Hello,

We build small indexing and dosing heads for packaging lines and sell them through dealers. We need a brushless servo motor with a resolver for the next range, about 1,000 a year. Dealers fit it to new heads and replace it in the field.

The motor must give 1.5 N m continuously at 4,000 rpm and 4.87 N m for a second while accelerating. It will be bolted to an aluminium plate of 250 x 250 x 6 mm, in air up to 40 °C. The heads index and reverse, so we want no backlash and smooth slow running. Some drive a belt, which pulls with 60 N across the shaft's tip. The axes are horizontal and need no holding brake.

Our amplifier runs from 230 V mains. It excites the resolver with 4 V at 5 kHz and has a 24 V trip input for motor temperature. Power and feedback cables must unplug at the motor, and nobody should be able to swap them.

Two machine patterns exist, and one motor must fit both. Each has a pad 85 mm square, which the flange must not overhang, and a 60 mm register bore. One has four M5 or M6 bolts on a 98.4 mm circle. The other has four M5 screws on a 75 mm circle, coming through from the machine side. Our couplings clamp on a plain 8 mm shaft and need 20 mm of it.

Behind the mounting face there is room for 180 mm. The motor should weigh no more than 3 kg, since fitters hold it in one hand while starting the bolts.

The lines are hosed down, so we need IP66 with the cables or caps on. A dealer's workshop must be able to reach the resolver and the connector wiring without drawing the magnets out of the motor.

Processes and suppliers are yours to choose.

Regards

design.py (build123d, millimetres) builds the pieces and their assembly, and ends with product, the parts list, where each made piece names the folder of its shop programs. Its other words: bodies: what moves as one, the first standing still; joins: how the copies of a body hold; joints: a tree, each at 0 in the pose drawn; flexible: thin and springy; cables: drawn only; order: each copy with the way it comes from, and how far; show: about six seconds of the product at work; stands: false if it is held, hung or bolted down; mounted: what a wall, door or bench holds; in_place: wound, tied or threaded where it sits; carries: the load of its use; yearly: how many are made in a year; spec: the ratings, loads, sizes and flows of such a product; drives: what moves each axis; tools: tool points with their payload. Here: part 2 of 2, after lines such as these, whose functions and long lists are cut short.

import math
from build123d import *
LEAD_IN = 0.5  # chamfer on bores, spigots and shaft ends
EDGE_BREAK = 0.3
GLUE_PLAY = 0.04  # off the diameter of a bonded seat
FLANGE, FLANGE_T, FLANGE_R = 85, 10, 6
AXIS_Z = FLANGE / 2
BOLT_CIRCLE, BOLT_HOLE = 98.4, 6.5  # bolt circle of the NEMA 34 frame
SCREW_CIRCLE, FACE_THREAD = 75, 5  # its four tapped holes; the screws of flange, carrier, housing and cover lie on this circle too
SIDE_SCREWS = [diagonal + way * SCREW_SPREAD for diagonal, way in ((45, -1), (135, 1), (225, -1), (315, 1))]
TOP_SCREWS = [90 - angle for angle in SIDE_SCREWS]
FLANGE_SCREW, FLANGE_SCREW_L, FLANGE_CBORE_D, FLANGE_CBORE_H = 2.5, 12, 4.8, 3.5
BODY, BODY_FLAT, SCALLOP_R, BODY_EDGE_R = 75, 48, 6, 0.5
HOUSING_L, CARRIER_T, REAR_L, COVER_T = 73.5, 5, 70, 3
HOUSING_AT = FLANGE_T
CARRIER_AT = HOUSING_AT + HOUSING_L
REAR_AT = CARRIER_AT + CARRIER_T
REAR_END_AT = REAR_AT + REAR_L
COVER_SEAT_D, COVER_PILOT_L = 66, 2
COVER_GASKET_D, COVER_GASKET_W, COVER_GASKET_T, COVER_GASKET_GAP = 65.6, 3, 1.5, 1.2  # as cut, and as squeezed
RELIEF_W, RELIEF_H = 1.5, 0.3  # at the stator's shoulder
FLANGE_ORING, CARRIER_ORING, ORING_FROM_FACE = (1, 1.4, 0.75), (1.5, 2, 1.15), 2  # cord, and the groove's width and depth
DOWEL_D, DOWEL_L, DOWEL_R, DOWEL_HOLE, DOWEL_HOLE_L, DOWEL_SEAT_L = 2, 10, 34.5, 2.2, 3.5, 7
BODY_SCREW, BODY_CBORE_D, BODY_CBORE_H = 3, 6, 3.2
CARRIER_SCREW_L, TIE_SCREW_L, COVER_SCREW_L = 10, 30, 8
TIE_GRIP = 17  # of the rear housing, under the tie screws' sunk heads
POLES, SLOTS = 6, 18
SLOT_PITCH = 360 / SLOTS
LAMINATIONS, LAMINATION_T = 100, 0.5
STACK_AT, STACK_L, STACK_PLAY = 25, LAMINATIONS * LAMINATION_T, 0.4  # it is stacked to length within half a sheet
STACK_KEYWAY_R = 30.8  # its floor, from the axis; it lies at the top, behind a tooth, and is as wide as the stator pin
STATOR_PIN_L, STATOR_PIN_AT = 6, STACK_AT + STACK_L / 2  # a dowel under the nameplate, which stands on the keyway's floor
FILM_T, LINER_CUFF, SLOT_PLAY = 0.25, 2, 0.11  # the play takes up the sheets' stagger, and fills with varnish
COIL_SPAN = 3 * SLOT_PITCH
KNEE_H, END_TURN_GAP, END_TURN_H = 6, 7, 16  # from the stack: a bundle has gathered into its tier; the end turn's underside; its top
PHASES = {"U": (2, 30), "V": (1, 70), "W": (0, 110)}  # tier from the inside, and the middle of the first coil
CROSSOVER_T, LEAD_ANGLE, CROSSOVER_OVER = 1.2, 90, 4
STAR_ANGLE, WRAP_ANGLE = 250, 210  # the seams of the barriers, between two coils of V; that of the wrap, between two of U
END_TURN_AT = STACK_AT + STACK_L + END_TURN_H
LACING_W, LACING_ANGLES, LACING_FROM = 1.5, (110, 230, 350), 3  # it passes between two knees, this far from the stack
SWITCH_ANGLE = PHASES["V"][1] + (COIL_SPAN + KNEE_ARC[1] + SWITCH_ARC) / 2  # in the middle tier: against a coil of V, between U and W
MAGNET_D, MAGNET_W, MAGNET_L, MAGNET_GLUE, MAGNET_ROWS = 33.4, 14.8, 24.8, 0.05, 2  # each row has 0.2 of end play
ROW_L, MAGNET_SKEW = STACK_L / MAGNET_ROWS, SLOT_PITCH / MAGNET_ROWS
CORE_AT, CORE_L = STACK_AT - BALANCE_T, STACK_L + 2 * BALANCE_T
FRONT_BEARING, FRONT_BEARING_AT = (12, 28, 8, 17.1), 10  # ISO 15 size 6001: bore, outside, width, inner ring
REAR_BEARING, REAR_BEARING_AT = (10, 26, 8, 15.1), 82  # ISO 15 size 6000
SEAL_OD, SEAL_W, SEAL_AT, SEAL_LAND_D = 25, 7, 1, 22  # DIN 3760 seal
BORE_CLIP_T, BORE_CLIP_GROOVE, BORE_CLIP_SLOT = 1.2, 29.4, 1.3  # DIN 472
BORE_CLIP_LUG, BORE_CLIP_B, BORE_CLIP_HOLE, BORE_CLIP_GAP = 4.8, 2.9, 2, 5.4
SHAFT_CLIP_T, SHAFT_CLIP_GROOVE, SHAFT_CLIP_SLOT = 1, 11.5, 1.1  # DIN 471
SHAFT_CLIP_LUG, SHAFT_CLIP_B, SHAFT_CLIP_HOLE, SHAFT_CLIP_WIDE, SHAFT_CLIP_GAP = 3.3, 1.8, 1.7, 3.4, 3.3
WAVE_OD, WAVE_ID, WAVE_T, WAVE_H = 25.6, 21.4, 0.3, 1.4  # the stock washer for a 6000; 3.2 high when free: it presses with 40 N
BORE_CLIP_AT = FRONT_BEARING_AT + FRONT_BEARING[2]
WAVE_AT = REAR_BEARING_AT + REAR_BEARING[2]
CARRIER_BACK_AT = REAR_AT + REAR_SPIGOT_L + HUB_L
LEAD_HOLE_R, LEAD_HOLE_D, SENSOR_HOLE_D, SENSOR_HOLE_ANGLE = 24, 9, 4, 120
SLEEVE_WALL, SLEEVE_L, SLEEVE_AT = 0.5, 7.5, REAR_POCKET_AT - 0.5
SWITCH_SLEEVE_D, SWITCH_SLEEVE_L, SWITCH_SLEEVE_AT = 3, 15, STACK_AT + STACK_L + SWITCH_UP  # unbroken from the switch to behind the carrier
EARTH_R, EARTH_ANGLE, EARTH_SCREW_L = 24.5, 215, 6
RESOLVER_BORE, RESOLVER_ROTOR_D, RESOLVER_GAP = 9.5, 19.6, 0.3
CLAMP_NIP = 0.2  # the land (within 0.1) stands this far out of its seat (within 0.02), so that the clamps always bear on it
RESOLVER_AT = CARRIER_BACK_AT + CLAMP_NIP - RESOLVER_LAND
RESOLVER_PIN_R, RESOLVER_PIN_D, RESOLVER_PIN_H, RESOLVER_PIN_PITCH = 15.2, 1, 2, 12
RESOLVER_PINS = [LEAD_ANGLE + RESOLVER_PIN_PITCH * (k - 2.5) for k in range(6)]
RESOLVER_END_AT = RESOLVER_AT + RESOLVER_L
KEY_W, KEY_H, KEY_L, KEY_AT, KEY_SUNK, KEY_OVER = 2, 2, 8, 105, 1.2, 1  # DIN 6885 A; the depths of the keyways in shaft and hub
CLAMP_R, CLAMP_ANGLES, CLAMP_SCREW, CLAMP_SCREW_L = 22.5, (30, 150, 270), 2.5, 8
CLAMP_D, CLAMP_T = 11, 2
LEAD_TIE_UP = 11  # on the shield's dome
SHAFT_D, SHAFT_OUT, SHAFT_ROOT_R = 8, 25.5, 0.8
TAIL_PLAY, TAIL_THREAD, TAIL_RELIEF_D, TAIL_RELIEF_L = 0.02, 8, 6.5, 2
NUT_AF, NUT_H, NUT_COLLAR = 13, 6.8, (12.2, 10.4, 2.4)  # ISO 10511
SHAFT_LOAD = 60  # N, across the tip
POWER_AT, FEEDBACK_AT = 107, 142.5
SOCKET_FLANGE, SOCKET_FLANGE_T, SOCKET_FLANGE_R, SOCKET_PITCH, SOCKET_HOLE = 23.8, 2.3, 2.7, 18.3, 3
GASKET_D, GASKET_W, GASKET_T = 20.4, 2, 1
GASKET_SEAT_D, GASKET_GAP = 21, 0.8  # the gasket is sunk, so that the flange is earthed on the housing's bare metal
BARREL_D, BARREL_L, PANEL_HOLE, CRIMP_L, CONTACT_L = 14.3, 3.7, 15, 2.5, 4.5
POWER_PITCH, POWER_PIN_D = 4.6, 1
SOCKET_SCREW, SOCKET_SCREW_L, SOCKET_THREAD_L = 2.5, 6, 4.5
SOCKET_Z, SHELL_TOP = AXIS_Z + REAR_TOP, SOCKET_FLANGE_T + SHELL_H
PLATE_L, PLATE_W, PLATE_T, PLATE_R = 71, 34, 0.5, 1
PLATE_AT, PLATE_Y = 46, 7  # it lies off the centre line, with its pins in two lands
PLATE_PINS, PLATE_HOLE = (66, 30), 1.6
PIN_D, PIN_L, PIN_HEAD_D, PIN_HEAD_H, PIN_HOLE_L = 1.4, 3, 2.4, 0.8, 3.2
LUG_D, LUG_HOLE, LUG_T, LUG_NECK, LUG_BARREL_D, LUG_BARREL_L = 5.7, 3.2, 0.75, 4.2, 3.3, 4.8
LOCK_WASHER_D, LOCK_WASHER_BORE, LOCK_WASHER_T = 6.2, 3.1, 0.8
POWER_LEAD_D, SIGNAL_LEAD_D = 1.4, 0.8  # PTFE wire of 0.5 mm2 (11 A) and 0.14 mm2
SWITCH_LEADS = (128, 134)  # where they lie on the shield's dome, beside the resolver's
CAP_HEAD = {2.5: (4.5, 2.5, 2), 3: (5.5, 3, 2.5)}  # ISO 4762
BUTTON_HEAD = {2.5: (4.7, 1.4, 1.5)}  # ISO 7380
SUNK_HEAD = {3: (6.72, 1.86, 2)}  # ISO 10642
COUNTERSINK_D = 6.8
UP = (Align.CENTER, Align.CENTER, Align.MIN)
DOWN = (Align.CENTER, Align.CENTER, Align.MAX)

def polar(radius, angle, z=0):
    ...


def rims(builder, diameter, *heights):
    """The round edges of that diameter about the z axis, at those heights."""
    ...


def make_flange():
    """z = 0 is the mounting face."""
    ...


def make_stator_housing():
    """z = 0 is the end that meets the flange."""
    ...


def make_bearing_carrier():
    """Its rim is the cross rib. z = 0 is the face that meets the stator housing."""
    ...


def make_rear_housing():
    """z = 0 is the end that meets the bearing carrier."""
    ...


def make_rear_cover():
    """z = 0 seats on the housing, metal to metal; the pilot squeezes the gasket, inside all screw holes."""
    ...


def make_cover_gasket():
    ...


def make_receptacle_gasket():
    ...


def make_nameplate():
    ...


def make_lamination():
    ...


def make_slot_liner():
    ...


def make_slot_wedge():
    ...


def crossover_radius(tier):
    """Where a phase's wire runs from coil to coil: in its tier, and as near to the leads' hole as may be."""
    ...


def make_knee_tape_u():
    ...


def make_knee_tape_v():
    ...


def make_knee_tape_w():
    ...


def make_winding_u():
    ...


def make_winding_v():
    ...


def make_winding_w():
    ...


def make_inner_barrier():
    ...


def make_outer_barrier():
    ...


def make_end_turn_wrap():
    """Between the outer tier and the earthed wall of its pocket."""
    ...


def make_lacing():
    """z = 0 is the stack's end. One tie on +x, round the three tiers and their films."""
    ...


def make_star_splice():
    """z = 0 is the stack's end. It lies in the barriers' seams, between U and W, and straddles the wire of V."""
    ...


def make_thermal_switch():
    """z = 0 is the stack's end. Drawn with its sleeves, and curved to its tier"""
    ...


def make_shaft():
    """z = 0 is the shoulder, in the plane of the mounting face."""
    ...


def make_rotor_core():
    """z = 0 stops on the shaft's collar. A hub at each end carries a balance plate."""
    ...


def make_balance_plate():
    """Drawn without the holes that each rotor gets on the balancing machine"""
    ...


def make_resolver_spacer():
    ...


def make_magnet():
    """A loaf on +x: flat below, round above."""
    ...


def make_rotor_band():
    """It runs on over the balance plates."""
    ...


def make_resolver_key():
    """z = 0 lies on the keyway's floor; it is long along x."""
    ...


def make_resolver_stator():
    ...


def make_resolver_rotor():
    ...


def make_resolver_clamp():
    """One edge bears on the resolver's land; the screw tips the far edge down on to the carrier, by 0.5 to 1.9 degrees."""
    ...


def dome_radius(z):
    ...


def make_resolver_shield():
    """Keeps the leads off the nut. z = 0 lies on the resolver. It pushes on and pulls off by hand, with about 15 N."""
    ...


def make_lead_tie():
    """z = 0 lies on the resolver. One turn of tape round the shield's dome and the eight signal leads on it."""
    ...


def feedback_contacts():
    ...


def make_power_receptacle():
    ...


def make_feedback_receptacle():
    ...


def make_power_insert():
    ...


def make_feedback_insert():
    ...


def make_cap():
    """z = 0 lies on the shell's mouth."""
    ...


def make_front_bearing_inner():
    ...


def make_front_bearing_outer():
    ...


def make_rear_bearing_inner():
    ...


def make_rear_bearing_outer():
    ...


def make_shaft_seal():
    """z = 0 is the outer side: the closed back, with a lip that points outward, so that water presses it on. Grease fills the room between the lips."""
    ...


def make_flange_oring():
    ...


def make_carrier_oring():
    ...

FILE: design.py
def make_bore_circlip():
    outer = BORE_CLIP_GROOVE / 2
    reach, across = outer - BORE_CLIP_LUG + BORE_CLIP_HOLE, BORE_CLIP_GAP / 2 + BORE_CLIP_HOLE
    turn = math.asin(across / reach)
    with BuildPart() as ring:
        with BuildSketch() as flat:
            Circle(outer + BORE_CLIP_B)
            with Locations((0, -0.2 * BORE_CLIP_B)):
                Circle(outer - 0.8 * BORE_CLIP_B, mode=Mode.SUBTRACT)  # the ring thins toward its lugs
            with Locations(Rot(0, 0, math.degrees(turn)) * Pos(-BORE_CLIP_GAP / 4, -outer)):
                Rectangle(2 * BORE_CLIP_HOLE + BORE_CLIP_GAP / 2, 2 * BORE_CLIP_LUG)
            mirror(about=Plane.YZ)
            Circle(outer, mode=Mode.INTERSECT)
            Rectangle(BORE_CLIP_GAP, 2 * outer, align=(Align.CENTER, Align.MAX), mode=Mode.SUBTRACT)
            fillet(flat.vertices(), 0.2 * BORE_CLIP_B)
            with Locations(*[(side * across, -reach * math.cos(turn)) for side in (-1, 1)]):
                Circle(BORE_CLIP_HOLE / 2, mode=Mode.SUBTRACT)
        extrude(amount=BORE_CLIP_T)
    return ring.part


def make_shaft_circlip():
    inner, across = SHAFT_CLIP_GROOVE / 2, (SHAFT_CLIP_GAP + SHAFT_CLIP_WIDE) / 2
    down = math.sqrt((inner + SHAFT_CLIP_LUG - SHAFT_CLIP_HOLE) ** 2 - across**2)
    with BuildPart() as ring:
        with BuildSketch() as flat:
            with Locations((0, 0.2 * SHAFT_CLIP_B)):
                Circle(inner + 0.8 * SHAFT_CLIP_B)
            with Locations((-across, -0.6 * inner), (across, -0.6 * inner)):
                Rectangle(SHAFT_CLIP_WIDE, inner + SHAFT_CLIP_LUG, align=(Align.CENTER, Align.MAX))
            Circle(inner + SHAFT_CLIP_LUG, mode=Mode.INTERSECT)
            Circle(inner, mode=Mode.SUBTRACT)
            Rectangle(SHAFT_CLIP_GAP, inner + 2 * SHAFT_CLIP_LUG, align=(Align.CENTER, Align.MAX), mode=Mode.SUBTRACT)
            fillet(flat.vertices(), 0.15 * SHAFT_CLIP_B)
            with Locations((-across, -down), (across, -down)):
                Circle(SHAFT_CLIP_HOLE / 2, mode=Mode.SUBTRACT)
        extrude(amount=SHAFT_CLIP_T)
    return ring.part


def make_wave_washer():
    wave = (WAVE_H - WAVE_T) / 2
    edges = [Edge.make_spline([polar(d / 2, a, wave + polar(wave, 3 * a)[0]) for a in range(0, 360, 10)], periodic=True) for d in (WAVE_ID, WAVE_OD)]
    with BuildPart() as washer:
        extrude(Face.make_surface_from_curves(*edges), amount=WAVE_T, dir=(0, 0, 1))
    return washer.part


def make_earth_terminal():
    """The lead leaves along +x."""
    with BuildPart() as terminal:
        with BuildSketch():
            Circle(LUG_D / 2)
            Rectangle(LUG_NECK + LEAD_IN, 0.85 * LUG_BARREL_D, align=(Align.MIN, Align.CENTER))
            Circle(LUG_HOLE / 2, mode=Mode.SUBTRACT)
        extrude(amount=LUG_T)
        with BuildSketch(Plane.YZ.offset(LUG_NECK)):
            with Locations((0, LUG_BARREL_D / 2)):
                Circle(LUG_BARREL_D / 2)
                Circle(LUG_BARREL_D / 2 - LUG_T, mode=Mode.SUBTRACT)
        extrude(amount=LUG_BARREL_L)
    return terminal.part


def make_lock_washer():
    with BuildPart() as washer:
        Cylinder(LOCK_WASHER_D / 2, LOCK_WASHER_T, align=UP)
        Hole(LOCK_WASHER_BORE / 2)
        with Locations(Location((LOCK_WASHER_D / 2, 0, LOCK_WASHER_T / 2), (30, 0, 0))):
            Box(LOCK_WASHER_D / 2 + 1, EDGE_BREAK, 4 * LOCK_WASHER_T, mode=Mode.SUBTRACT)
    return washer.part


def screw(size, length, button=False):
    """z = 0 is the head's underside."""
    head_d, head_h, key = (BUTTON_HEAD if button else CAP_HEAD)[size]
    with BuildPart() as bolt:
        Cylinder(head_d / 2, head_h, align=UP)
        fillet(rims(bolt, head_d, head_h), 0.8 * head_h if button else 0.1 * size)
        Cylinder(size / 2, length, align=DOWN)
        chamfer(rims(bolt, size, -length), 0.12 * size)
        with BuildSketch(Plane.XY.offset(head_h)):
            RegularPolygon(key / 2, 6, major_radius=False)
        extrude(amount=-0.55 * head_h, mode=Mode.SUBTRACT)
    return bolt.part


def make_cover_screw():
    """z = 0 is the head's top."""
    head_d, head_h, key = SUNK_HEAD[BODY_SCREW]
    with BuildPart() as bolt:
        Cone(BODY_SCREW / 2, head_d / 2, head_h, align=DOWN)
        Cylinder(BODY_SCREW / 2, COVER_SCREW_L, align=DOWN)
        chamfer(rims(bolt, BODY_SCREW, -COVER_SCREW_L), EDGE_BREAK)
        with BuildSketch():
            RegularPolygon(key / 2, 6, major_radius=False)
        extrude(amount=-0.7 * head_h, mode=Mode.SUBTRACT)
    return bolt.part


def lead_sleeve(diameter, length):
    with BuildPart() as tube:
        Cylinder(diameter / 2, length, align=UP)
        Hole(diameter / 2 - SLEEVE_WALL)
    return tube.part


def make_phase_sleeve():
    """Lines a hole in the carrier, as a grommet."""
    return lead_sleeve(LEAD_HOLE_D - GLUE_PLAY, SLEEVE_L)


def make_switch_sleeve():
    """The second insulation between the trip circuit and the winding."""
    return lead_sleeve(SWITCH_SLEEVE_D, SWITCH_SLEEVE_L)


def make_resolver_nut():
    with BuildPart() as nut:
        Cylinder(NUT_AF / math.sqrt(3), NUT_H, align=UP)
        chamfer(nut.edges().filter_by(GeomType.CIRCLE), NUT_AF / 16)
        with BuildSketch():
            RegularPolygon(NUT_AF / 2, 6, major_radius=False)
        extrude(amount=NUT_H, mode=Mode.INTERSECT)
        with Locations((0, 0, NUT_H)):
            Cone(NUT_COLLAR[0] / 2, NUT_COLLAR[1] / 2, NUT_COLLAR[2], align=UP)  # holds the nylon ring
        Hole(TAIL_THREAD / 2)
    return nut.part


def dowel_pin(length):
    with BuildPart() as dowel:
        Cylinder(DOWEL_D / 2, length, align=UP)
        chamfer(dowel.edges().filter_by(GeomType.CIRCLE), DOWEL_D / 10)
    return dowel.part


def make_dowel():
    return dowel_pin(DOWEL_L)


def make_stator_pin():
    return dowel_pin(STATOR_PIN_L)


def make_drive_pin():
    with BuildPart() as pin:
        with BuildSketch(Plane.XZ):
            with BuildLine():
                TangentArc((0, PIN_HEAD_H), (PIN_HEAD_D / 2, 0), tangent=(1, 0))
                Polyline((PIN_HEAD_D / 2, 0), (0, 0), (0, PIN_HEAD_H))
            make_face()
        revolve(axis=Axis.Z)
        Cylinder(PIN_D / 2, PIN_L, align=DOWN)
        chamfer(rims(pin, PIN_D, -PIN_L), PIN_D / 7)
    return pin.part


def on_axis(at, turn=0, radius=0):
    """A place on the motor's axis, or that far off it at that angle."""
    return Pos(at, 0, AXIS_Z) * Location(Plane.YZ) * Rot(0, 0, turn) * Pos(radius, 0, 0)


def on_stack_ends(turns):
    """Places on the stack's front and rear end, with z pointing away from it."""
    return [on_axis(at, turn) * Rot(flip, 0, 0) for at, flip in ((STACK_AT, 180), (STACK_AT + STACK_L, 0)) for turn in turns]


def phase_slots(phase):
    return [PHASES[phase][1] + (k - 0.5) * COIL_SPAN for k in range(POLES)]


def on_screw_circle(at, angles):
    return [on_axis(at, angle, SCREW_CIRCLE / 2) for angle in angles]


if __name__ == "__main__":
    lamination, liner, wedge, magnet = make_lamination(), make_slot_liner(), make_slot_wedge(), make_magnet()
    inner_barrier, outer_barrier, wrap, lacing = make_inner_barrier(), make_outer_barrier(), make_end_turn_wrap(), make_lacing()
    tape_u, tape_v, tape_w = make_knee_tape_u(), make_knee_tape_v(), make_knee_tape_w()
    balance_plate, clamp, carrier_oring = make_balance_plate(), make_resolver_clamp(), make_carrier_oring()
    gasket, cap, drive_pin, dowel = make_receptacle_gasket(), make_cap(), make_drive_pin(), make_dowel()
    flange_screw, clamp_screw = screw(FLANGE_SCREW, FLANGE_SCREW_L), screw(CLAMP_SCREW, CLAMP_SCREW_L)
    carrier_screw, tie_screw = screw(BODY_SCREW, CARRIER_SCREW_L), screw(BODY_SCREW, TIE_SCREW_L)
    cover_screw, socket_screw = make_cover_screw(), screw(SOCKET_SCREW, SOCKET_SCREW_L, button=True)
    slots = [k * SLOT_PITCH for k in range(SLOTS)]
    sockets = [Pos(at, 0, SOCKET_Z) for at in (POWER_AT, FEEDBACK_AT)]
    plate = Pos(PLATE_AT, PLATE_Y, AXIS_Z + BODY / 2)
    earth = on_axis(CARRIER_BACK_AT, EARTH_ANGLE, EARTH_R) * Rot(0, 0, -90)
    assembly = Compound(children=[
        on_axis(HOUSING_AT) * make_stator_housing(),  # Stator housing-1
        on_axis(0) * make_flange(),  # Flange-1
        on_axis(CARRIER_AT) * make_bearing_carrier(),  # Bearing carrier-1
        on_axis(REAR_AT) * make_rear_housing(),  # Rear housing-1
        on_axis(REAR_END_AT) * make_rear_cover(),  # Rear cover-1
        on_axis(REAR_END_AT - COVER_PILOT_L - (COVER_GASKET_GAP + COVER_GASKET_T) / 2) * make_cover_gasket(),  # Cover gasket-1
        *[on_axis(STACK_AT + k * LAMINATION_T) * lamination for k in range(LAMINATIONS)],  # Lamination
        Pos(STATOR_PIN_AT, 0, AXIS_Z + STACK_KEYWAY_R) * make_stator_pin(),  # Stator pin-1
        *[on_axis(STACK_AT - LINER_CUFF, angle) * liner for angle in slots],  # Slot liner
        *[on_axis(STACK_AT - LINER_CUFF, angle) * wedge for angle in slots],  # Slot wedge
        on_axis(STACK_AT) * make_winding_u(),  # Winding U-1
        on_axis(STACK_AT) * make_winding_v(),  # Winding V-1
        on_axis(STACK_AT) * make_winding_w(),  # Winding W-1
        *[place * tape_u for place in on_stack_ends(phase_slots("U"))],  # Knee tape U
        *[place * tape_v for place in on_stack_ends(phase_slots("V"))],  # Knee tape V
        *[place * tape_w for place in on_stack_ends(phase_slots("W"))],  # Knee tape W
        *[place * Pos(0, 0, KNEE_H) * inner_barrier for place in on_stack_ends([STAR_ANGLE - 180])],  # Inner barrier
        *[place * Pos(0, 0, KNEE_H) * outer_barrier for place in on_stack_ends([STAR_ANGLE - 180])],  # Outer barrier
        *[place * Pos(0, 0, KNEE_H) * wrap for place in on_stack_ends([WRAP_ANGLE - 180])],  # End turn wrap
        *[place * lacing for place in on_stack_ends(LACING_ANGLES)],  # Lacing
        on_axis(STACK_AT + STACK_L, STAR_ANGLE) * make_star_splice(),  # Star splice-1
        on_axis(STACK_AT + STACK_L, SWITCH_ANGLE) * make_thermal_switch(),  # Thermal switch-1
        on_axis(0) * make_shaft(),  # Shaft-1
        on_axis(CORE_AT) * make_rotor_core(),  # Rotor core-1
        *[on_axis(at) * balance_plate for at in (CORE_AT, STACK_AT + STACK_L)],  # Balance plate
        *[on_axis(STACK_AT + ROW_L + (row - 1) * MAGNET_L, k * 360 / POLES + row * MAGNET_SKEW) * magnet for row in range(MAGNET_ROWS) for k in range(POLES)],  # Magnet
        on_axis(CORE_AT) * make_rotor_band(),  # Rotor band-1
        on_axis(FRONT_BEARING_AT) * make_front_bearing_inner(),  # Front bearing inner ring-1
        on_axis(FRONT_BEARING_AT) * make_front_bearing_outer(),  # Front bearing outer ring-1
        on_axis(REAR_BEARING_AT) * make_rear_bearing_inner(),  # Rear bearing inner ring-1
        on_axis(REAR_BEARING_AT) * make_rear_bearing_outer(),  # Rear bearing outer ring-1
        on_axis(BORE_CLIP_AT) * make_bore_circlip(),  # Bore circlip-1
        on_axis(FRONT_BEARING_AT - SHAFT_CLIP_T) * make_shaft_circlip(),  # Shaft circlip-1
        on_axis(WAVE_AT) * make_wave_washer(),  # Wave washer-1
        on_axis(SEAL_AT) * make_shaft_seal(),  # Shaft seal-1
        on_axis(HOUSING_AT + ORING_FROM_FACE) * make_flange_oring(),  # Flange O-ring-1
        *[on_axis(at) * carrier_oring for at in (CARRIER_AT - ORING_FROM_FACE, REAR_AT + ORING_FROM_FACE)],  # Carrier O-ring
        *[on_axis(at, 270, DOWEL_R) * dowel for at in (FLANGE_T - DOWEL_SEAT_L, CARRIER_AT + (CARRIER_T - DOWEL_L) / 2)],  # Dowel
        on_axis(WAVE_AT) * make_resolver_spacer(),  # Resolver spacer-1
        Pos(KEY_AT, 0, AXIS_Z + (RESOLVER_BORE - TAIL_PLAY) / 2 - KEY_SUNK) * make_resolver_key(),  # Resolver key-1
        on_axis(RESOLVER_AT) * make_resolver_rotor(),  # Resolver rotor-1
        on_axis(RESOLVER_AT) * make_resolver_stator(),  # Resolver stator-1
        on_axis(RESOLVER_END_AT) * make_resolver_nut(),  # Resolver nut-1
        on_axis(RESOLVER_END_AT) * make_resolver_shield(),  # Resolver shield-1
        on_axis(RESOLVER_END_AT) * make_lead_tie(),  # Lead tie-1
        *[on_axis(CARRIER_BACK_AT + CLAMP_NIP, angle, CLAMP_R) * clamp for angle in CLAMP_ANGLES],  # Resolver clamp
        *[on_axis(CARRIER_BACK_AT + CLAMP_NIP + CLAMP_T, angle, CLAMP_R) * clamp_screw for angle in CLAMP_ANGLES],  # Clamp screw
        on_axis(SLEEVE_AT, LEAD_ANGLE, LEAD_HOLE_R) * make_phase_sleeve(),  # Phase sleeve-1
        on_axis(SWITCH_SLEEVE_AT, SENSOR_HOLE_ANGLE, LEAD_HOLE_R) * make_switch_sleeve(),  # Switch sleeve-1
        earth * make_earth_terminal(),  # Earth terminal-1
        earth * Pos(0, 0, LUG_T) * make_lock_washer(),  # Lock washer-1
        earth * Pos(0, 0, LUG_T + LOCK_WASHER_T) * screw(BODY_SCREW, EARTH_SCREW_L),  # Earth screw-1
        *[place * Rot(180, 0, 0) * flange_screw for place in on_screw_circle(FLANGE_CBORE_H, SIDE_SCREWS + TOP_SCREWS)],  # Flange screw
        *[place * carrier_screw for place in on_screw_circle(REAR_AT - BODY_CBORE_H, SIDE_SCREWS)],  # Carrier screw
        *[place * tie_screw for place in on_screw_circle(REAR_AT + TIE_GRIP, TOP_SCREWS)],  # Tie screw
        *[place * cover_screw for place in on_screw_circle(REAR_END_AT + COVER_T - (COUNTERSINK_D - SUNK_HEAD[BODY_SCREW][0]) / 2, SIDE_SCREWS)],  # Cover screw
        *[place * Pos(0, 0, -(GASKET_GAP + GASKET_T) / 2) * gasket for place in sockets],  # Receptacle gasket
        sockets[0] * make_power_receptacle(),  # Power receptacle-1
        sockets[1] * make_feedback_receptacle(),  # Feedback receptacle-1
        sockets[0] * make_power_insert(),  # Power insert-1
        sockets[1] * make_feedback_insert(),  # Feedback insert-1
        *[place * Pos(0, 0, SOCKET_FLANGE_T) * corner * socket_screw for place in sockets for corner in GridLocations(SOCKET_PITCH, SOCKET_PITCH, 2, 2)],  # Receptacle screw
        *[place * Pos(0, 0, SHELL_TOP) * cap for place in sockets],  # Cap
        plate * make_nameplate(),  # Nameplate-1
        *[plate * Pos(0, 0, PLATE_T) * corner * drive_pin for corner in GridLocations(*PLATE_PINS, 2, 2)],  # Drive pin
    ])


def copies(name, count):
    return [f"{name}-{k + 1}" for k in range(count)]


def spot(at, radius, angle):
    y, z, _ = polar(radius, angle)
    return [at, y, AXIS_Z + z]


def crimp(at, contact):
    """The mouth of a pin's crimp barrel, under an insert."""
    return [at + contact[0], contact[1], SOCKET_Z - BARREL_L - CRIMP_L]


def lead(diameter, colour, *way):
    return {"d": diameter, "finish": f"{colour} plastic", "through": [["frame", point, heading] for point, heading in way]}


REARWARD, FORWARD, UPWARD, DOWNWARD = [1, 0, 0], [-1, 0, 0], [0, 0, 1], [0, 0, -1]

# Each lead has a loop of slack, so that its insert lifts clear of the housing
POWER_LOOP_AT, POWER_LOOP_R, POWER_LOOP_UP = 119, 5.5, {1: 24.6, -1: 22.2}  # heights over the axis, for the rear and the front pins
SIGNAL_LOOP_AT, SIGNAL_BEND_R, SIGNAL_LOOP_DOWN = 133, 3, 8


def power_loop(row, side):
    """The U-turn behind the power receptacle, and the way up to the pin in that row, on that side."""
    y, z = side * POWER_PITCH / 2, AXIS_Z + POWER_LOOP_UP[row]
    end = crimp(POWER_AT, (row * POWER_PITCH / 2, y))
    return [([POWER_LOOP_AT, y + 2 * side * POWER_LOOP_R, z], REARWARD), ([POWER_LOOP_AT + POWER_LOOP_R, y + side * POWER_LOOP_R, z], [0, -side, 0]),
            ([POWER_LOOP_AT, y, z], FORWARD), ([end[0] + end[2] - z, y, z], FORWARD), (end, UPWARD)]


def signal_loop(angle, contact):
    """Under the tie on the shield's dome, down into the empty end of the housing, and up to a pin of the feedback insert."""
    tied = spot(RESOLVER_END_AT + LEAD_TIE_UP, dome_radius(LEAD_TIE_UP) + (SIGNAL_LEAD_D + FILM_T) / 2, angle)
    end, (_, y, top) = crimp(FEEDBACK_AT, feedback_contacts()[contact]), tied
    radius, low = (end[0] - SIGNAL_LOOP_AT) / 2, AXIS_Z - SIGNAL_LOOP_DOWN
    return [(tied, REARWARD), ([SIGNAL_LOOP_AT - SIGNAL_BEND_R, y, top], REARWARD), ([SIGNAL_LOOP_AT, y, top - SIGNAL_BEND_R], DOWNWARD),
            ([SIGNAL_LOOP_AT, y, low], DOWNWARD), ([SIGNAL_LOOP_AT + radius, y, low - radius], REARWARD), ([end[0], y, low], UPWARD), (end, UPWARD)]


def tangent(angle):
    """The way in which angles about the axis fall."""
    return [0, *polar(1, angle - 90)[:2]]


def phase_lead(phase, colour, row, side):
    start = spot(END_TURN_AT, crossover_radius(PHASES[phase][0]), LEAD_ANGLE)
    through = [SLEEVE_AT + SLEEVE_L, side * POWER_LEAD_D, (start[2] + AXIS_Z + POWER_LOOP_UP[row]) / 2]
    return lead(POWER_LEAD_D, colour, (start, REARWARD), (through, REARWARD), *power_loop(row, side))


def earth_lead(row, side):
    eye = spot(CARRIER_BACK_AT + LUG_BARREL_D / 2, EARTH_R, EARTH_ANGLE)
    start = [a + (LUG_NECK + LUG_BARREL_L) * b for a, b in zip(eye, tangent(EARTH_ANGLE))]
    return lead(POWER_LEAD_D, "green", (start, tangent(EARTH_ANGLE)), (spot(POWER_AT, EARTH_R + 1, 158), [0.5, 0.33, 0.8]), *power_loop(row, side))


def resolver_lead(angle, colour, contact):
    start = spot(RESOLVER_END_AT + RESOLVER_PIN_H, RESOLVER_PIN_R, angle)
    return lead(SIGNAL_LEAD_D, colour, (start, REARWARD), *signal_loop(angle, contact))


def switch_lead(side, angle, contact):
    radius = LEAD_HOLE_R + side * SIGNAL_LEAD_D / 2
    sleeved = [(spot(SWITCH_SLEEVE_AT + along, radius, SENSOR_HOLE_ANGLE), REARWARD) for along in (0, SWITCH_SLEEVE_L + 1)]
    return lead(SIGNAL_LEAD_D, "orange", *sleeved, *signal_loop(angle, contact))


STACK = copies("Lamination", LAMINATIONS)
MAGNETS = copies("Magnet", POLES * MAGNET_ROWS)
WINDINGS = [f"Winding {phase}-1" for phase in PHASES]
TAPES = {phase: copies(f"Knee tape {phase}", 2 * POLES) for phase in PHASES}
SLOT_PHASE = ["UWV"[k % 3] for k in range(SLOTS)]
BLACK = "#161617 paint"
WIRE = "enamelled copper wire 0.53 mm, class H: 3 coils of 56 turns, 230 V, 2.5 ohm, phase"
RESOLVER = "frameless resolver size 15, single speed, 4 V 5 kHz 23 mA, ratio 0.5"
POWER_SOCKET = "sealed bayonet connector receptacle with click-in insert, shell 10, keying N, 4 crimp pins, 600 V 7.5 A"
FEEDBACK_SOCKET = "sealed bayonet connector receptacle with click-in insert, shell 10, keying A, 13 crimp pins, 400 V 5 A"
PLATED = "#161617 nickel"  # black zinc-nickel, which conducts


def outward(angle):
    return [0, *polar(1, angle)[:2]]


product = {
    "name": "Brushless servo motor with resolver, 85 mm flange",
    "yearly": 1000,
    "pieces": {
        "Stator housing": {"folder": "stator_housing", "material": "aluminium 6063-T6", "finish": BLACK},
        "Flange": {"folder": "flange", "material": "aluminium 6061-T6", "finish": "aluminium"},  # its rim and back are painted black
        "Bearing carrier": {"folder": "bearing_carrier", "material": "aluminium 6061-T6", "finish": BLACK},
        "Rear housing": {"folder": "rear_housing", "material": "aluminium 6063-T6", "finish": BLACK},
        "Rear cover": {"folder": "rear_cover", "material": "aluminium 6061-T6", "finish": BLACK},
        "Cover gasket": {"folder": "cover_gasket", "material": "rubber NBR", "finish": "black rubber"},
        "Receptacle gasket": {"folder": "receptacle_gasket", "material": "rubber NBR", "finish": "black rubber"},
        "Nameplate": {"folder": "nameplate", "material": "aluminium 5052-H32", "finish": "aluminium"},
        "Lamination": {"folder": "lamination", "material": "electrical steel M400-50A", "finish": "steel"},
        # Liners, wedges, barriers and wraps are polyester film faced with aramid paper (NMN, class F, 155 C), listed as their film
        "Slot liner": {"folder": "slot_liner", "material": "PET", "finish": "#eee8d5 plastic"},
        "Slot wedge": {"folder": "slot_wedge", "material": "PET", "finish": "#eee8d5 plastic"},
        "Inner barrier": {"folder": "inner_barrier", "material": "PET", "finish": "#eee8d5 plastic"},
        "Outer barrier": {"folder": "outer_barrier", "material": "PET", "finish": "#eee8d5 plastic"},
        "End turn wrap": {"folder": "end_turn_wrap", "material": "PET", "finish": "#eee8d5 plastic"},
        "Shaft": {"folder": "shaft", "material": "stainless steel 420", "finish": "#8d8055 steel"},
        "Rotor core": {"folder": "rotor_core", "material": "steel C45", "finish": "steel"},
        "Balance plate": {"folder": "balance_plate", "material": "brass C360", "finish": "brass"},
        "Resolver spacer": {"folder": "resolver_spacer", "material": "stainless steel 303", "finish": "stainless steel"},
        "Resolver clamp": {"folder": "resolver_clamp", "material": "stainless steel 303", "finish": "stainless steel"},
        "Resolver shield": {"folder": "resolver_shield", "material": "PA6", "finish": "#e6e2d6 plastic"},
        **{f"Winding {phase}": {"bought": f"{WIRE} {phase}", "material": "copper", "finish": "copper", "grams": 64} for phase in PHASES},
        **{f"Knee tape {phase}": {"bought": "glass cloth insulating tape 0.1 x 6 mm, class F, half lapped", "material": "glass fibre tape", "finish": "#eee8d5 plastic", "grams": 0.04}
           for phase in PHASES},
        **{name: {"bought": "polyester lacing tape 1.5 mm", "material": "polyester cord", "finish": "white fabric", "grams": 0.1} for name in ("Lacing", "Lead tie")},
        "Star splice": {"bought": "sleeved copper splice for magnet wire, 10 A", "material": "copper", "finish": "white plastic", "grams": 0.2},
        "Thermal switch": {"bought": "double-sleeved bimetal thermal switch, opens at 140 C, 250 V 2 A", "material": "steel", "finish": "white plastic", "grams": 0.6},
        "Magnet": {"bought": "neodymium loaf magnet N38SH, 14.8 x 3.65 x 24.8, R16.7", "material": "neodymium", "finish": "nickel", "grams": 8.5},  # north and south out by turns
        "Rotor band": {"bought": "glass banding tape with epoxy, 0.1 mm, three layers", "material": "glass fibre tape", "finish": "#c9c08f plastic", "grams": 3},
        "Front bearing inner ring": {"bought": "BEARING 6001"},
        "Front bearing outer ring": {"bought": "BEARING 6001"},
        "Rear bearing inner ring": {"bought": "BEARING 6000"},
        "Rear bearing outer ring": {"bought": "BEARING 6000"},
        "Bore circlip": {"bought": "bore circlip DIN 472 28 x 1.2, groove 29.4 x 1.3", "material": "spring steel", "finish": "blackened spring steel", "grams": 1.8, "flexible": True},
        "Shaft circlip": {"bought": "shaft circlip DIN 471 12 x 1, groove 11.5 x 1.1", "material": "spring steel", "finish": "blackened spring steel", "grams": 0.5, "flexible": True},
        "Wave washer": {"bought": "wave spring washer for bearing 6000, 25.6 x 21.4 x 0.3, 40 N", "material": "spring steel", "finish": "bright steel", "grams": 0.4, "flexible": True},
        "Shaft seal": {"bought": "rotary shaft seal 12 x 25 x 7, type AS with dust lip, fkm", "material": "rubber FKM", "finish": "#857d6a rubber", "grams": 5},
        "Flange O-ring": {"bought": "ORING 61x1"},
        "Carrier O-ring": {"bought": "ORING 61x1.5"},
        "Dowel": {"bought": f"ISO2338 {DOWEL_D}x{DOWEL_L}"},
        "Stator pin": {"bought": f"ISO2338 {DOWEL_D}x{STATOR_PIN_L}", "finish": "stainless steel"},
        "Resolver rotor": {"bought": RESOLVER, "material": "steel", "finish": "steel", "grams": 25},
        "Resolver stator": {"bought": RESOLVER, "material": "steel", "finish": "stainless steel", "grams": 75},
        "Resolver key": {"bought": "parallel key DIN6885 A 2 x 2 x 8, steel C45", "material": "steel C45", "finish": "bright steel", "grams": 0.24},
        "Resolver nut": {"bought": "ISO10511 M8x1"},
        **{f"{name} sleeve": {"bought": f"varnished glass sleeving {outside - 2 * SLEEVE_WALL:g} x {SLEEVE_WALL}, class F, 4 kV", "material": "glass fibre braid", "finish": "#d9c9a0 plastic", "grams": 0.1}
           for name, outside in (("Phase", LEAD_HOLE_D), ("Switch", SWITCH_SLEEVE_D))},
        "Earth terminal": {"bought": "bare crimp ring terminal M3, 0.5-1.5 mm2", "material": "copper, tinned", "finish": "tin", "grams": 0.4},
        "Lock washer": {"bought": "spring lock washer M3, DIN 127 B, 3.1 x 6.2 x 0.8", "material": "zinc steel", "finish": "zinc steel", "grams": 0.1},
        "Earth screw": {"bought": f"ISO4762 M{BODY_SCREW}x{EARTH_SCREW_L}"},
        "Clamp screw": {"bought": f"ISO4762 M{CLAMP_SCREW}x{CLAMP_SCREW_L}"},
        "Flange screw": {"bought": f"ISO4762 M{FLANGE_SCREW}x{FLANGE_SCREW_L}", "finish": "stainless steel"},
        "Carrier screw": {"bought": f"ISO4762 M{BODY_SCREW}x{CARRIER_SCREW_L}", "finish": "stainless steel"},
        "Tie screw": {"bought": f"ISO4762 M{BODY_SCREW}x{TIE_SCREW_L}", "finish": "stainless steel"},
        "Cover screw": {"bought": f"ISO10642 M{BODY_SCREW}x{COVER_SCREW_L}", "finish": BLACK},
        "Receptacle screw": {"bought": f"ISO7380 M{SOCKET_SCREW}x{SOCKET_SCREW_L}", "finish": PLATED},
        "Power receptacle": {"bought": POWER_SOCKET, "material": "aluminium", "finish": PLATED, "grams": 10},
        "Power insert": {"bought": POWER_SOCKET, "material": "PBT-GF30 V0", "finish": "black plastic", "grams": 4},
        "Feedback receptacle": {"bought": FEEDBACK_SOCKET, "material": "aluminium", "finish": PLATED, "grams": 10},
        "Feedback insert": {"bought": FEEDBACK_SOCKET, "material": "PBT-GF30 V0", "finish": "black plastic", "grams": 4},
        "Cap": {"bought": "push-on dust cap for shell 10", "material": "LDPE", "finish": "#222428 plastic", "grams": 1.6},
        "Drive pin": {"bought": "grooved pin 1.4 x 3, round head, steel, ISO 8746", "material": "mild steel", "finish": "zinc steel", "grams": 0.05},
    },
    "bodies": {
        "frame": ["Stator housing-1"],
        "rotor": ["Shaft-1", "Rotor core-1", *copies("Balance plate", 2), *MAGNETS, "Rotor band-1", "Front bearing inner ring-1",
                  "Rear bearing inner ring-1", "Shaft circlip-1", "Resolver spacer-1", "Resolver key-1", "Resolver rotor-1", "Resolver nut-1"],
    },

    "joins": [
        *[[a, b, "weld"] for a, b in zip(STACK, STACK[1:])],  # TIG beads in the three notches
        *[[sheet, "Stator housing-1", "press"] for sheet in STACK[round(RELIEF_W / LAMINATION_T):]],  # shrunk in
        ["Stator pin-1", "Stator housing-1", "press"],  # wet with a sealing compound for 175 C, which fills the hole above it and is not listed
        # The varnish bonds all that lies in the slots and on the end turns to all that it touches; one neighbour is listed
        *[[liner, STACK[0], "glue"] for liner in copies("Slot liner", SLOTS)],
        *[[liner, f"Winding {phase}-1", "glue"] for liner, phase in zip(copies("Slot liner", SLOTS), SLOT_PHASE)],
        *[[wedge, f"Winding {phase}-1", "glue"] for wedge, phase in zip(copies("Slot wedge", SLOTS), SLOT_PHASE)],
        *[[film, "Winding V-1", "glue"] for film in copies("Inner barrier", 2) + copies("Outer barrier", 2)],
        *[[film, "Winding U-1", "glue"] for film in copies("End turn wrap", 2)],
        *[[tape, f"Winding {phase}-1", "glue"] for phase, tapes in TAPES.items() for tape in tapes],
        *[[tie, "Winding W-1", "tie"] for tie in copies("Lacing", 2 * len(LACING_ANGLES))],
        *[["Star splice-1", phase, "solder"] for phase in WINDINGS],
        ["Thermal switch-1", "Winding V-1", "glue"],
        *[[part, "Shaft-1", "press"] for part in ("Rotor core-1", "Resolver key-1", "Front bearing inner ring-1", "Rear bearing inner ring-1")],
        *[[magnet, "Rotor core-1", "glue"] for magnet in MAGNETS],
        *[[plate, "Rotor core-1", "glue"] for plate in copies("Balance plate", 2)],
        *[["Rotor band-1", part, "glue"] for part in MAGNETS + copies("Balance plate", 2)],
        ["Phase sleeve-1", "Bearing carrier-1", "glue"],
        ["Switch sleeve-1", "Thermal switch-1", "glue"],
        ["Shaft seal-1", "Flange-1", "press"],
        ["Dowel-1", "Flange-1", "press"],
        ["Dowel-2", "Bearing carrier-1", "press"],
        ["Resolver shield-1", "Resolver stator-1", "snap"],
        ["Lead tie-1", "Resolver shield-1", "tie"],
        ["Cap-1", "Power receptacle-1", "press"],  # the caps are drawn stretched on their shells, and come off for the plugs
        ["Cap-2", "Feedback receptacle-1", "press"],
        *[[pin, "Stator housing-1", "press"] for pin in copies("Drive pin", 4)],
        # All screws but those of the earth terminal and the receptacles go in with medium threadlocker, which is not listed
    ],
    "joints": [{"name": "shaft", "type": "hinge", "on": "frame", "moves": "rotor", "at": [0, 0, AXIS_Z], "axis": REARWARD}],
    # Rated: on an aluminium plate of 250 x 250 x 6 in air of 40 C. It then loses 100 W; the winding reaches 130 C and the magnets 100 C.
    "drives": [{"joint": "shaft", "by": ["Winding U-1", "Magnet-1"], "rated": 1.5, "peak": 4.87, "speed": 4000 * 6, "brake": False}],
    "tools": [{"on": "Shaft-1", "at": [-SHAFT_OUT, 0, AXIS_Z], "payload_kg": SHAFT_LOAD / 10}],
    # Supplies, all from the servo amplifier, which also holds the fuses, the current limit and the stop circuit:
    #   motor: three phases to 230 V; 2.7 A continuous, and 8.8 A peak for a second (0.62 N m/A cold, 0.57 hot); power insert A, B, C to U, V, W
    #   earth: power insert D to the screw in the carrier's bare back; housings, flange, cover and plated shells are screwed to it on bare faces
    #   resolver: 4 V at 5 kHz, 23 mA; feedback insert, six leads: excitation, sine and cosine
    #   thermal switch: the amplifier's 24 V, 10 mA trip input; feedback insert, two sleeved leads; a ninth contact takes the cable's screen
    "cables": [
        phase_lead("U", "red", 1, 1),
        phase_lead("V", "white", 1, -1),
        phase_lead("W", "black", -1, 1),
        earth_lead(-1, -1),
        *[resolver_lead(angle, colour, k) for k, (angle, colour) in enumerate(zip(RESOLVER_PINS, ("red", "black", "yellow", "blue", "white", "brown")))],
        switch_lead(-1, SWITCH_LEADS[0], 6),
        switch_lead(1, SWITCH_LEADS[1], 7),
    ],
    "order": [
        {"group": "stator", "steps": [
            {"put": STACK[:1]},
            *[{"put": [sheet], "from": REARWARD, "travel": 5} for sheet in STACK[1:]],
            {"put": copies("Slot liner", SLOTS), "from": REARWARD, "travel": 55},
            # The coils are wound on formers and drawn in, outer tier first, each in one stroke with its wedges
            {"put": copies("Slot wedge", SLOTS), "from": REARWARD, "travel": 55},
            *[{"put": part, "in_place": "wound"} for phase, tapes in zip(WINDINGS, TAPES.values()) for part in ([phase], tapes)],
            {"put": ["Inner barrier-1", "Outer barrier-1", "End turn wrap-1"], "from": FORWARD, "travel": 12},
            {"put": ["Inner barrier-2", "Outer barrier-2", "End turn wrap-2"], "from": REARWARD, "travel": 12},
            {"put": ["Star splice-1", "Thermal switch-1"], "from": REARWARD, "travel": 12},
            {"put": ["Switch sleeve-1"], "from": REARWARD, "travel": 10},
            {"put": copies("Lacing", 2 * len(LACING_ANGLES)), "in_place": "tied"},
        ]},
        {"group": "rotor", "steps": [
            {"put": ["Shaft-1"]},
            {"put": ["Rotor core-1"], "from": REARWARD, "travel": 105},  # a corner of its front hexagon in line with the keyway
            *[{"put": [magnet], "from": outward(k % POLES * 360 / POLES + k // POLES * MAGNET_SKEW), "travel": 10} for k, magnet in enumerate(MAGNETS)],
            {"put": ["Balance plate-1"], "from": FORWARD, "travel": 55},
            {"put": ["Balance plate-2"], "from": REARWARD, "travel": 55},
            {"put": ["Rotor band-1"], "in_place": "wound"},
            {"put": ["Rear bearing inner ring-1", "Rear bearing outer ring-1"], "from": REARWARD, "travel": 50},
        ]},
        {"group": "front end", "steps": [
            {"put": ["Flange-1"]},
            {"put": ["Dowel-1", "Flange O-ring-1"], "from": REARWARD, "travel": 20},
            {"put": ["Front bearing inner ring-1", "Front bearing outer ring-1"], "from": REARWARD, "travel": 20},
            {"put": ["Bore circlip-1"], "from": REARWARD, "travel": 10},
            {"put": ["@rotor"], "from": REARWARD, "travel": 55},
            {"put": ["Shaft circlip-1"], "from": FORWARD, "travel": 40},
        ]},
        {"group": "carrier", "steps": [
            {"put": ["Bearing carrier-1"]},
            {"put": ["Dowel-2", "Carrier O-ring-2", "Phase sleeve-1"], "from": REARWARD, "travel": 20},
            {"put": ["Wave washer-1", "Carrier O-ring-1"], "from": FORWARD, "travel": 20},  # grease sticks the washer to the seat's floor
        ]},
        {"put": ["Stator housing-1"]},
        {"put": ["@stator"], "from": REARWARD, "travel": 80},  # into the housing at 150 C, from a fixture that holds the keyway in line with the pin's hole
        {"put": ["Stator pin-1"], "from": UPWARD, "travel": 10},
        {"put": ["@carrier"], "from": REARWARD, "travel": 30},
        {"put": copies("Carrier screw", 4), "from": REARWARD, "travel": 25},
        # A guide bar on the tail's thread runs in a bush in the resolver's seat, and keeps the magnets off the stator's bore.
        {"put": ["@front end"], "from": FORWARD, "travel": 125},
        {"put": copies("Flange screw", 8), "from": FORWARD, "travel": 20},
        {"put": ["Shaft seal-1"], "from": FORWARD, "travel": 40},
        {"put": ["Resolver spacer-1"], "from": REARWARD, "travel": 40},
        {"put": ["Resolver key-1"], "from": UPWARD, "travel": 10},
        *[{"put": part, "from": REARWARD, "travel": 35} for part in (["Resolver rotor-1", "Resolver stator-1"], ["Resolver nut-1"])],
        *[{"put": [clamp], "from": outward(angle), "travel": 20} for clamp, angle in zip(copies("Resolver clamp", 3), CLAMP_ANGLES)],
        *[{"put": part, "from": REARWARD, "travel": 30} for part in (copies("Clamp screw", 3), ["Earth terminal-1"], ["Lock washer-1"], ["Earth screw-1"])],
        # While the resolver stands free, direct current locks the rotor, and the resolver is turned by its notches to its null and clamped.
        {"put": ["Resolver shield-1"], "from": REARWARD, "travel": 20},
        {"put": ["Lead tie-1"], "in_place": "tied"},
        # The power insert is fed up through its hole while the housing is still 10 off its seat; after that the resolver bars its way.
        {"put": ["Rear housing-1"], "from": REARWARD, "travel": 50},
        {"put": copies("Tie screw", 4), "from": REARWARD, "travel": 90},
        # Each insert, on its leads, is drawn up through its hole and gasket and clicked into its shell; it is released there for a repair.
        *[{"put": part, "from": UPWARD, "travel": 20} for part in (copies("Receptacle gasket", 2), ["Power receptacle-1", "Power insert-1"],
                                                                   ["Feedback receptacle-1", "Feedback insert-1"], copies("Receptacle screw", 8))],
        *[{"put": part, "from": REARWARD, "travel": 15} for part in (["Cover gasket-1"], ["Rear cover-1"], copies("Cover screw", 4))],
        *[{"put": part, "from": UPWARD, "travel": 20} for part in (["Nameplate-1"], copies("Drive pin", 4), copies("Cap", 2))],
    ],
    "show": [
        {"move": {"shaft": 90}, "seconds": 0.8},
        {"move": {"shaft": 180}, "seconds": 0.8},
        {"move": {"shaft": 1440}, "seconds": 2.4, "steady": True},
        {"move": {"shaft": 0}, "seconds": 2},
    ],
    "carries": [{"on": ["Shaft-1"], "newtons": SHAFT_LOAD}],
    "stands": False,
    "mounted": ["Flange-1"],
    "spec": {
        "grams": 2700,
        "volts": 230,
        "ip": 66,
        "mates": [["Flange-1", f"PCD {BOLT_CIRCLE}"], ["Flange-1", f"PCD {SCREW_CIRCLE}"]],
        "loads": [{"joint": "shaft", "newton_metres": 4.87}],
    },
}
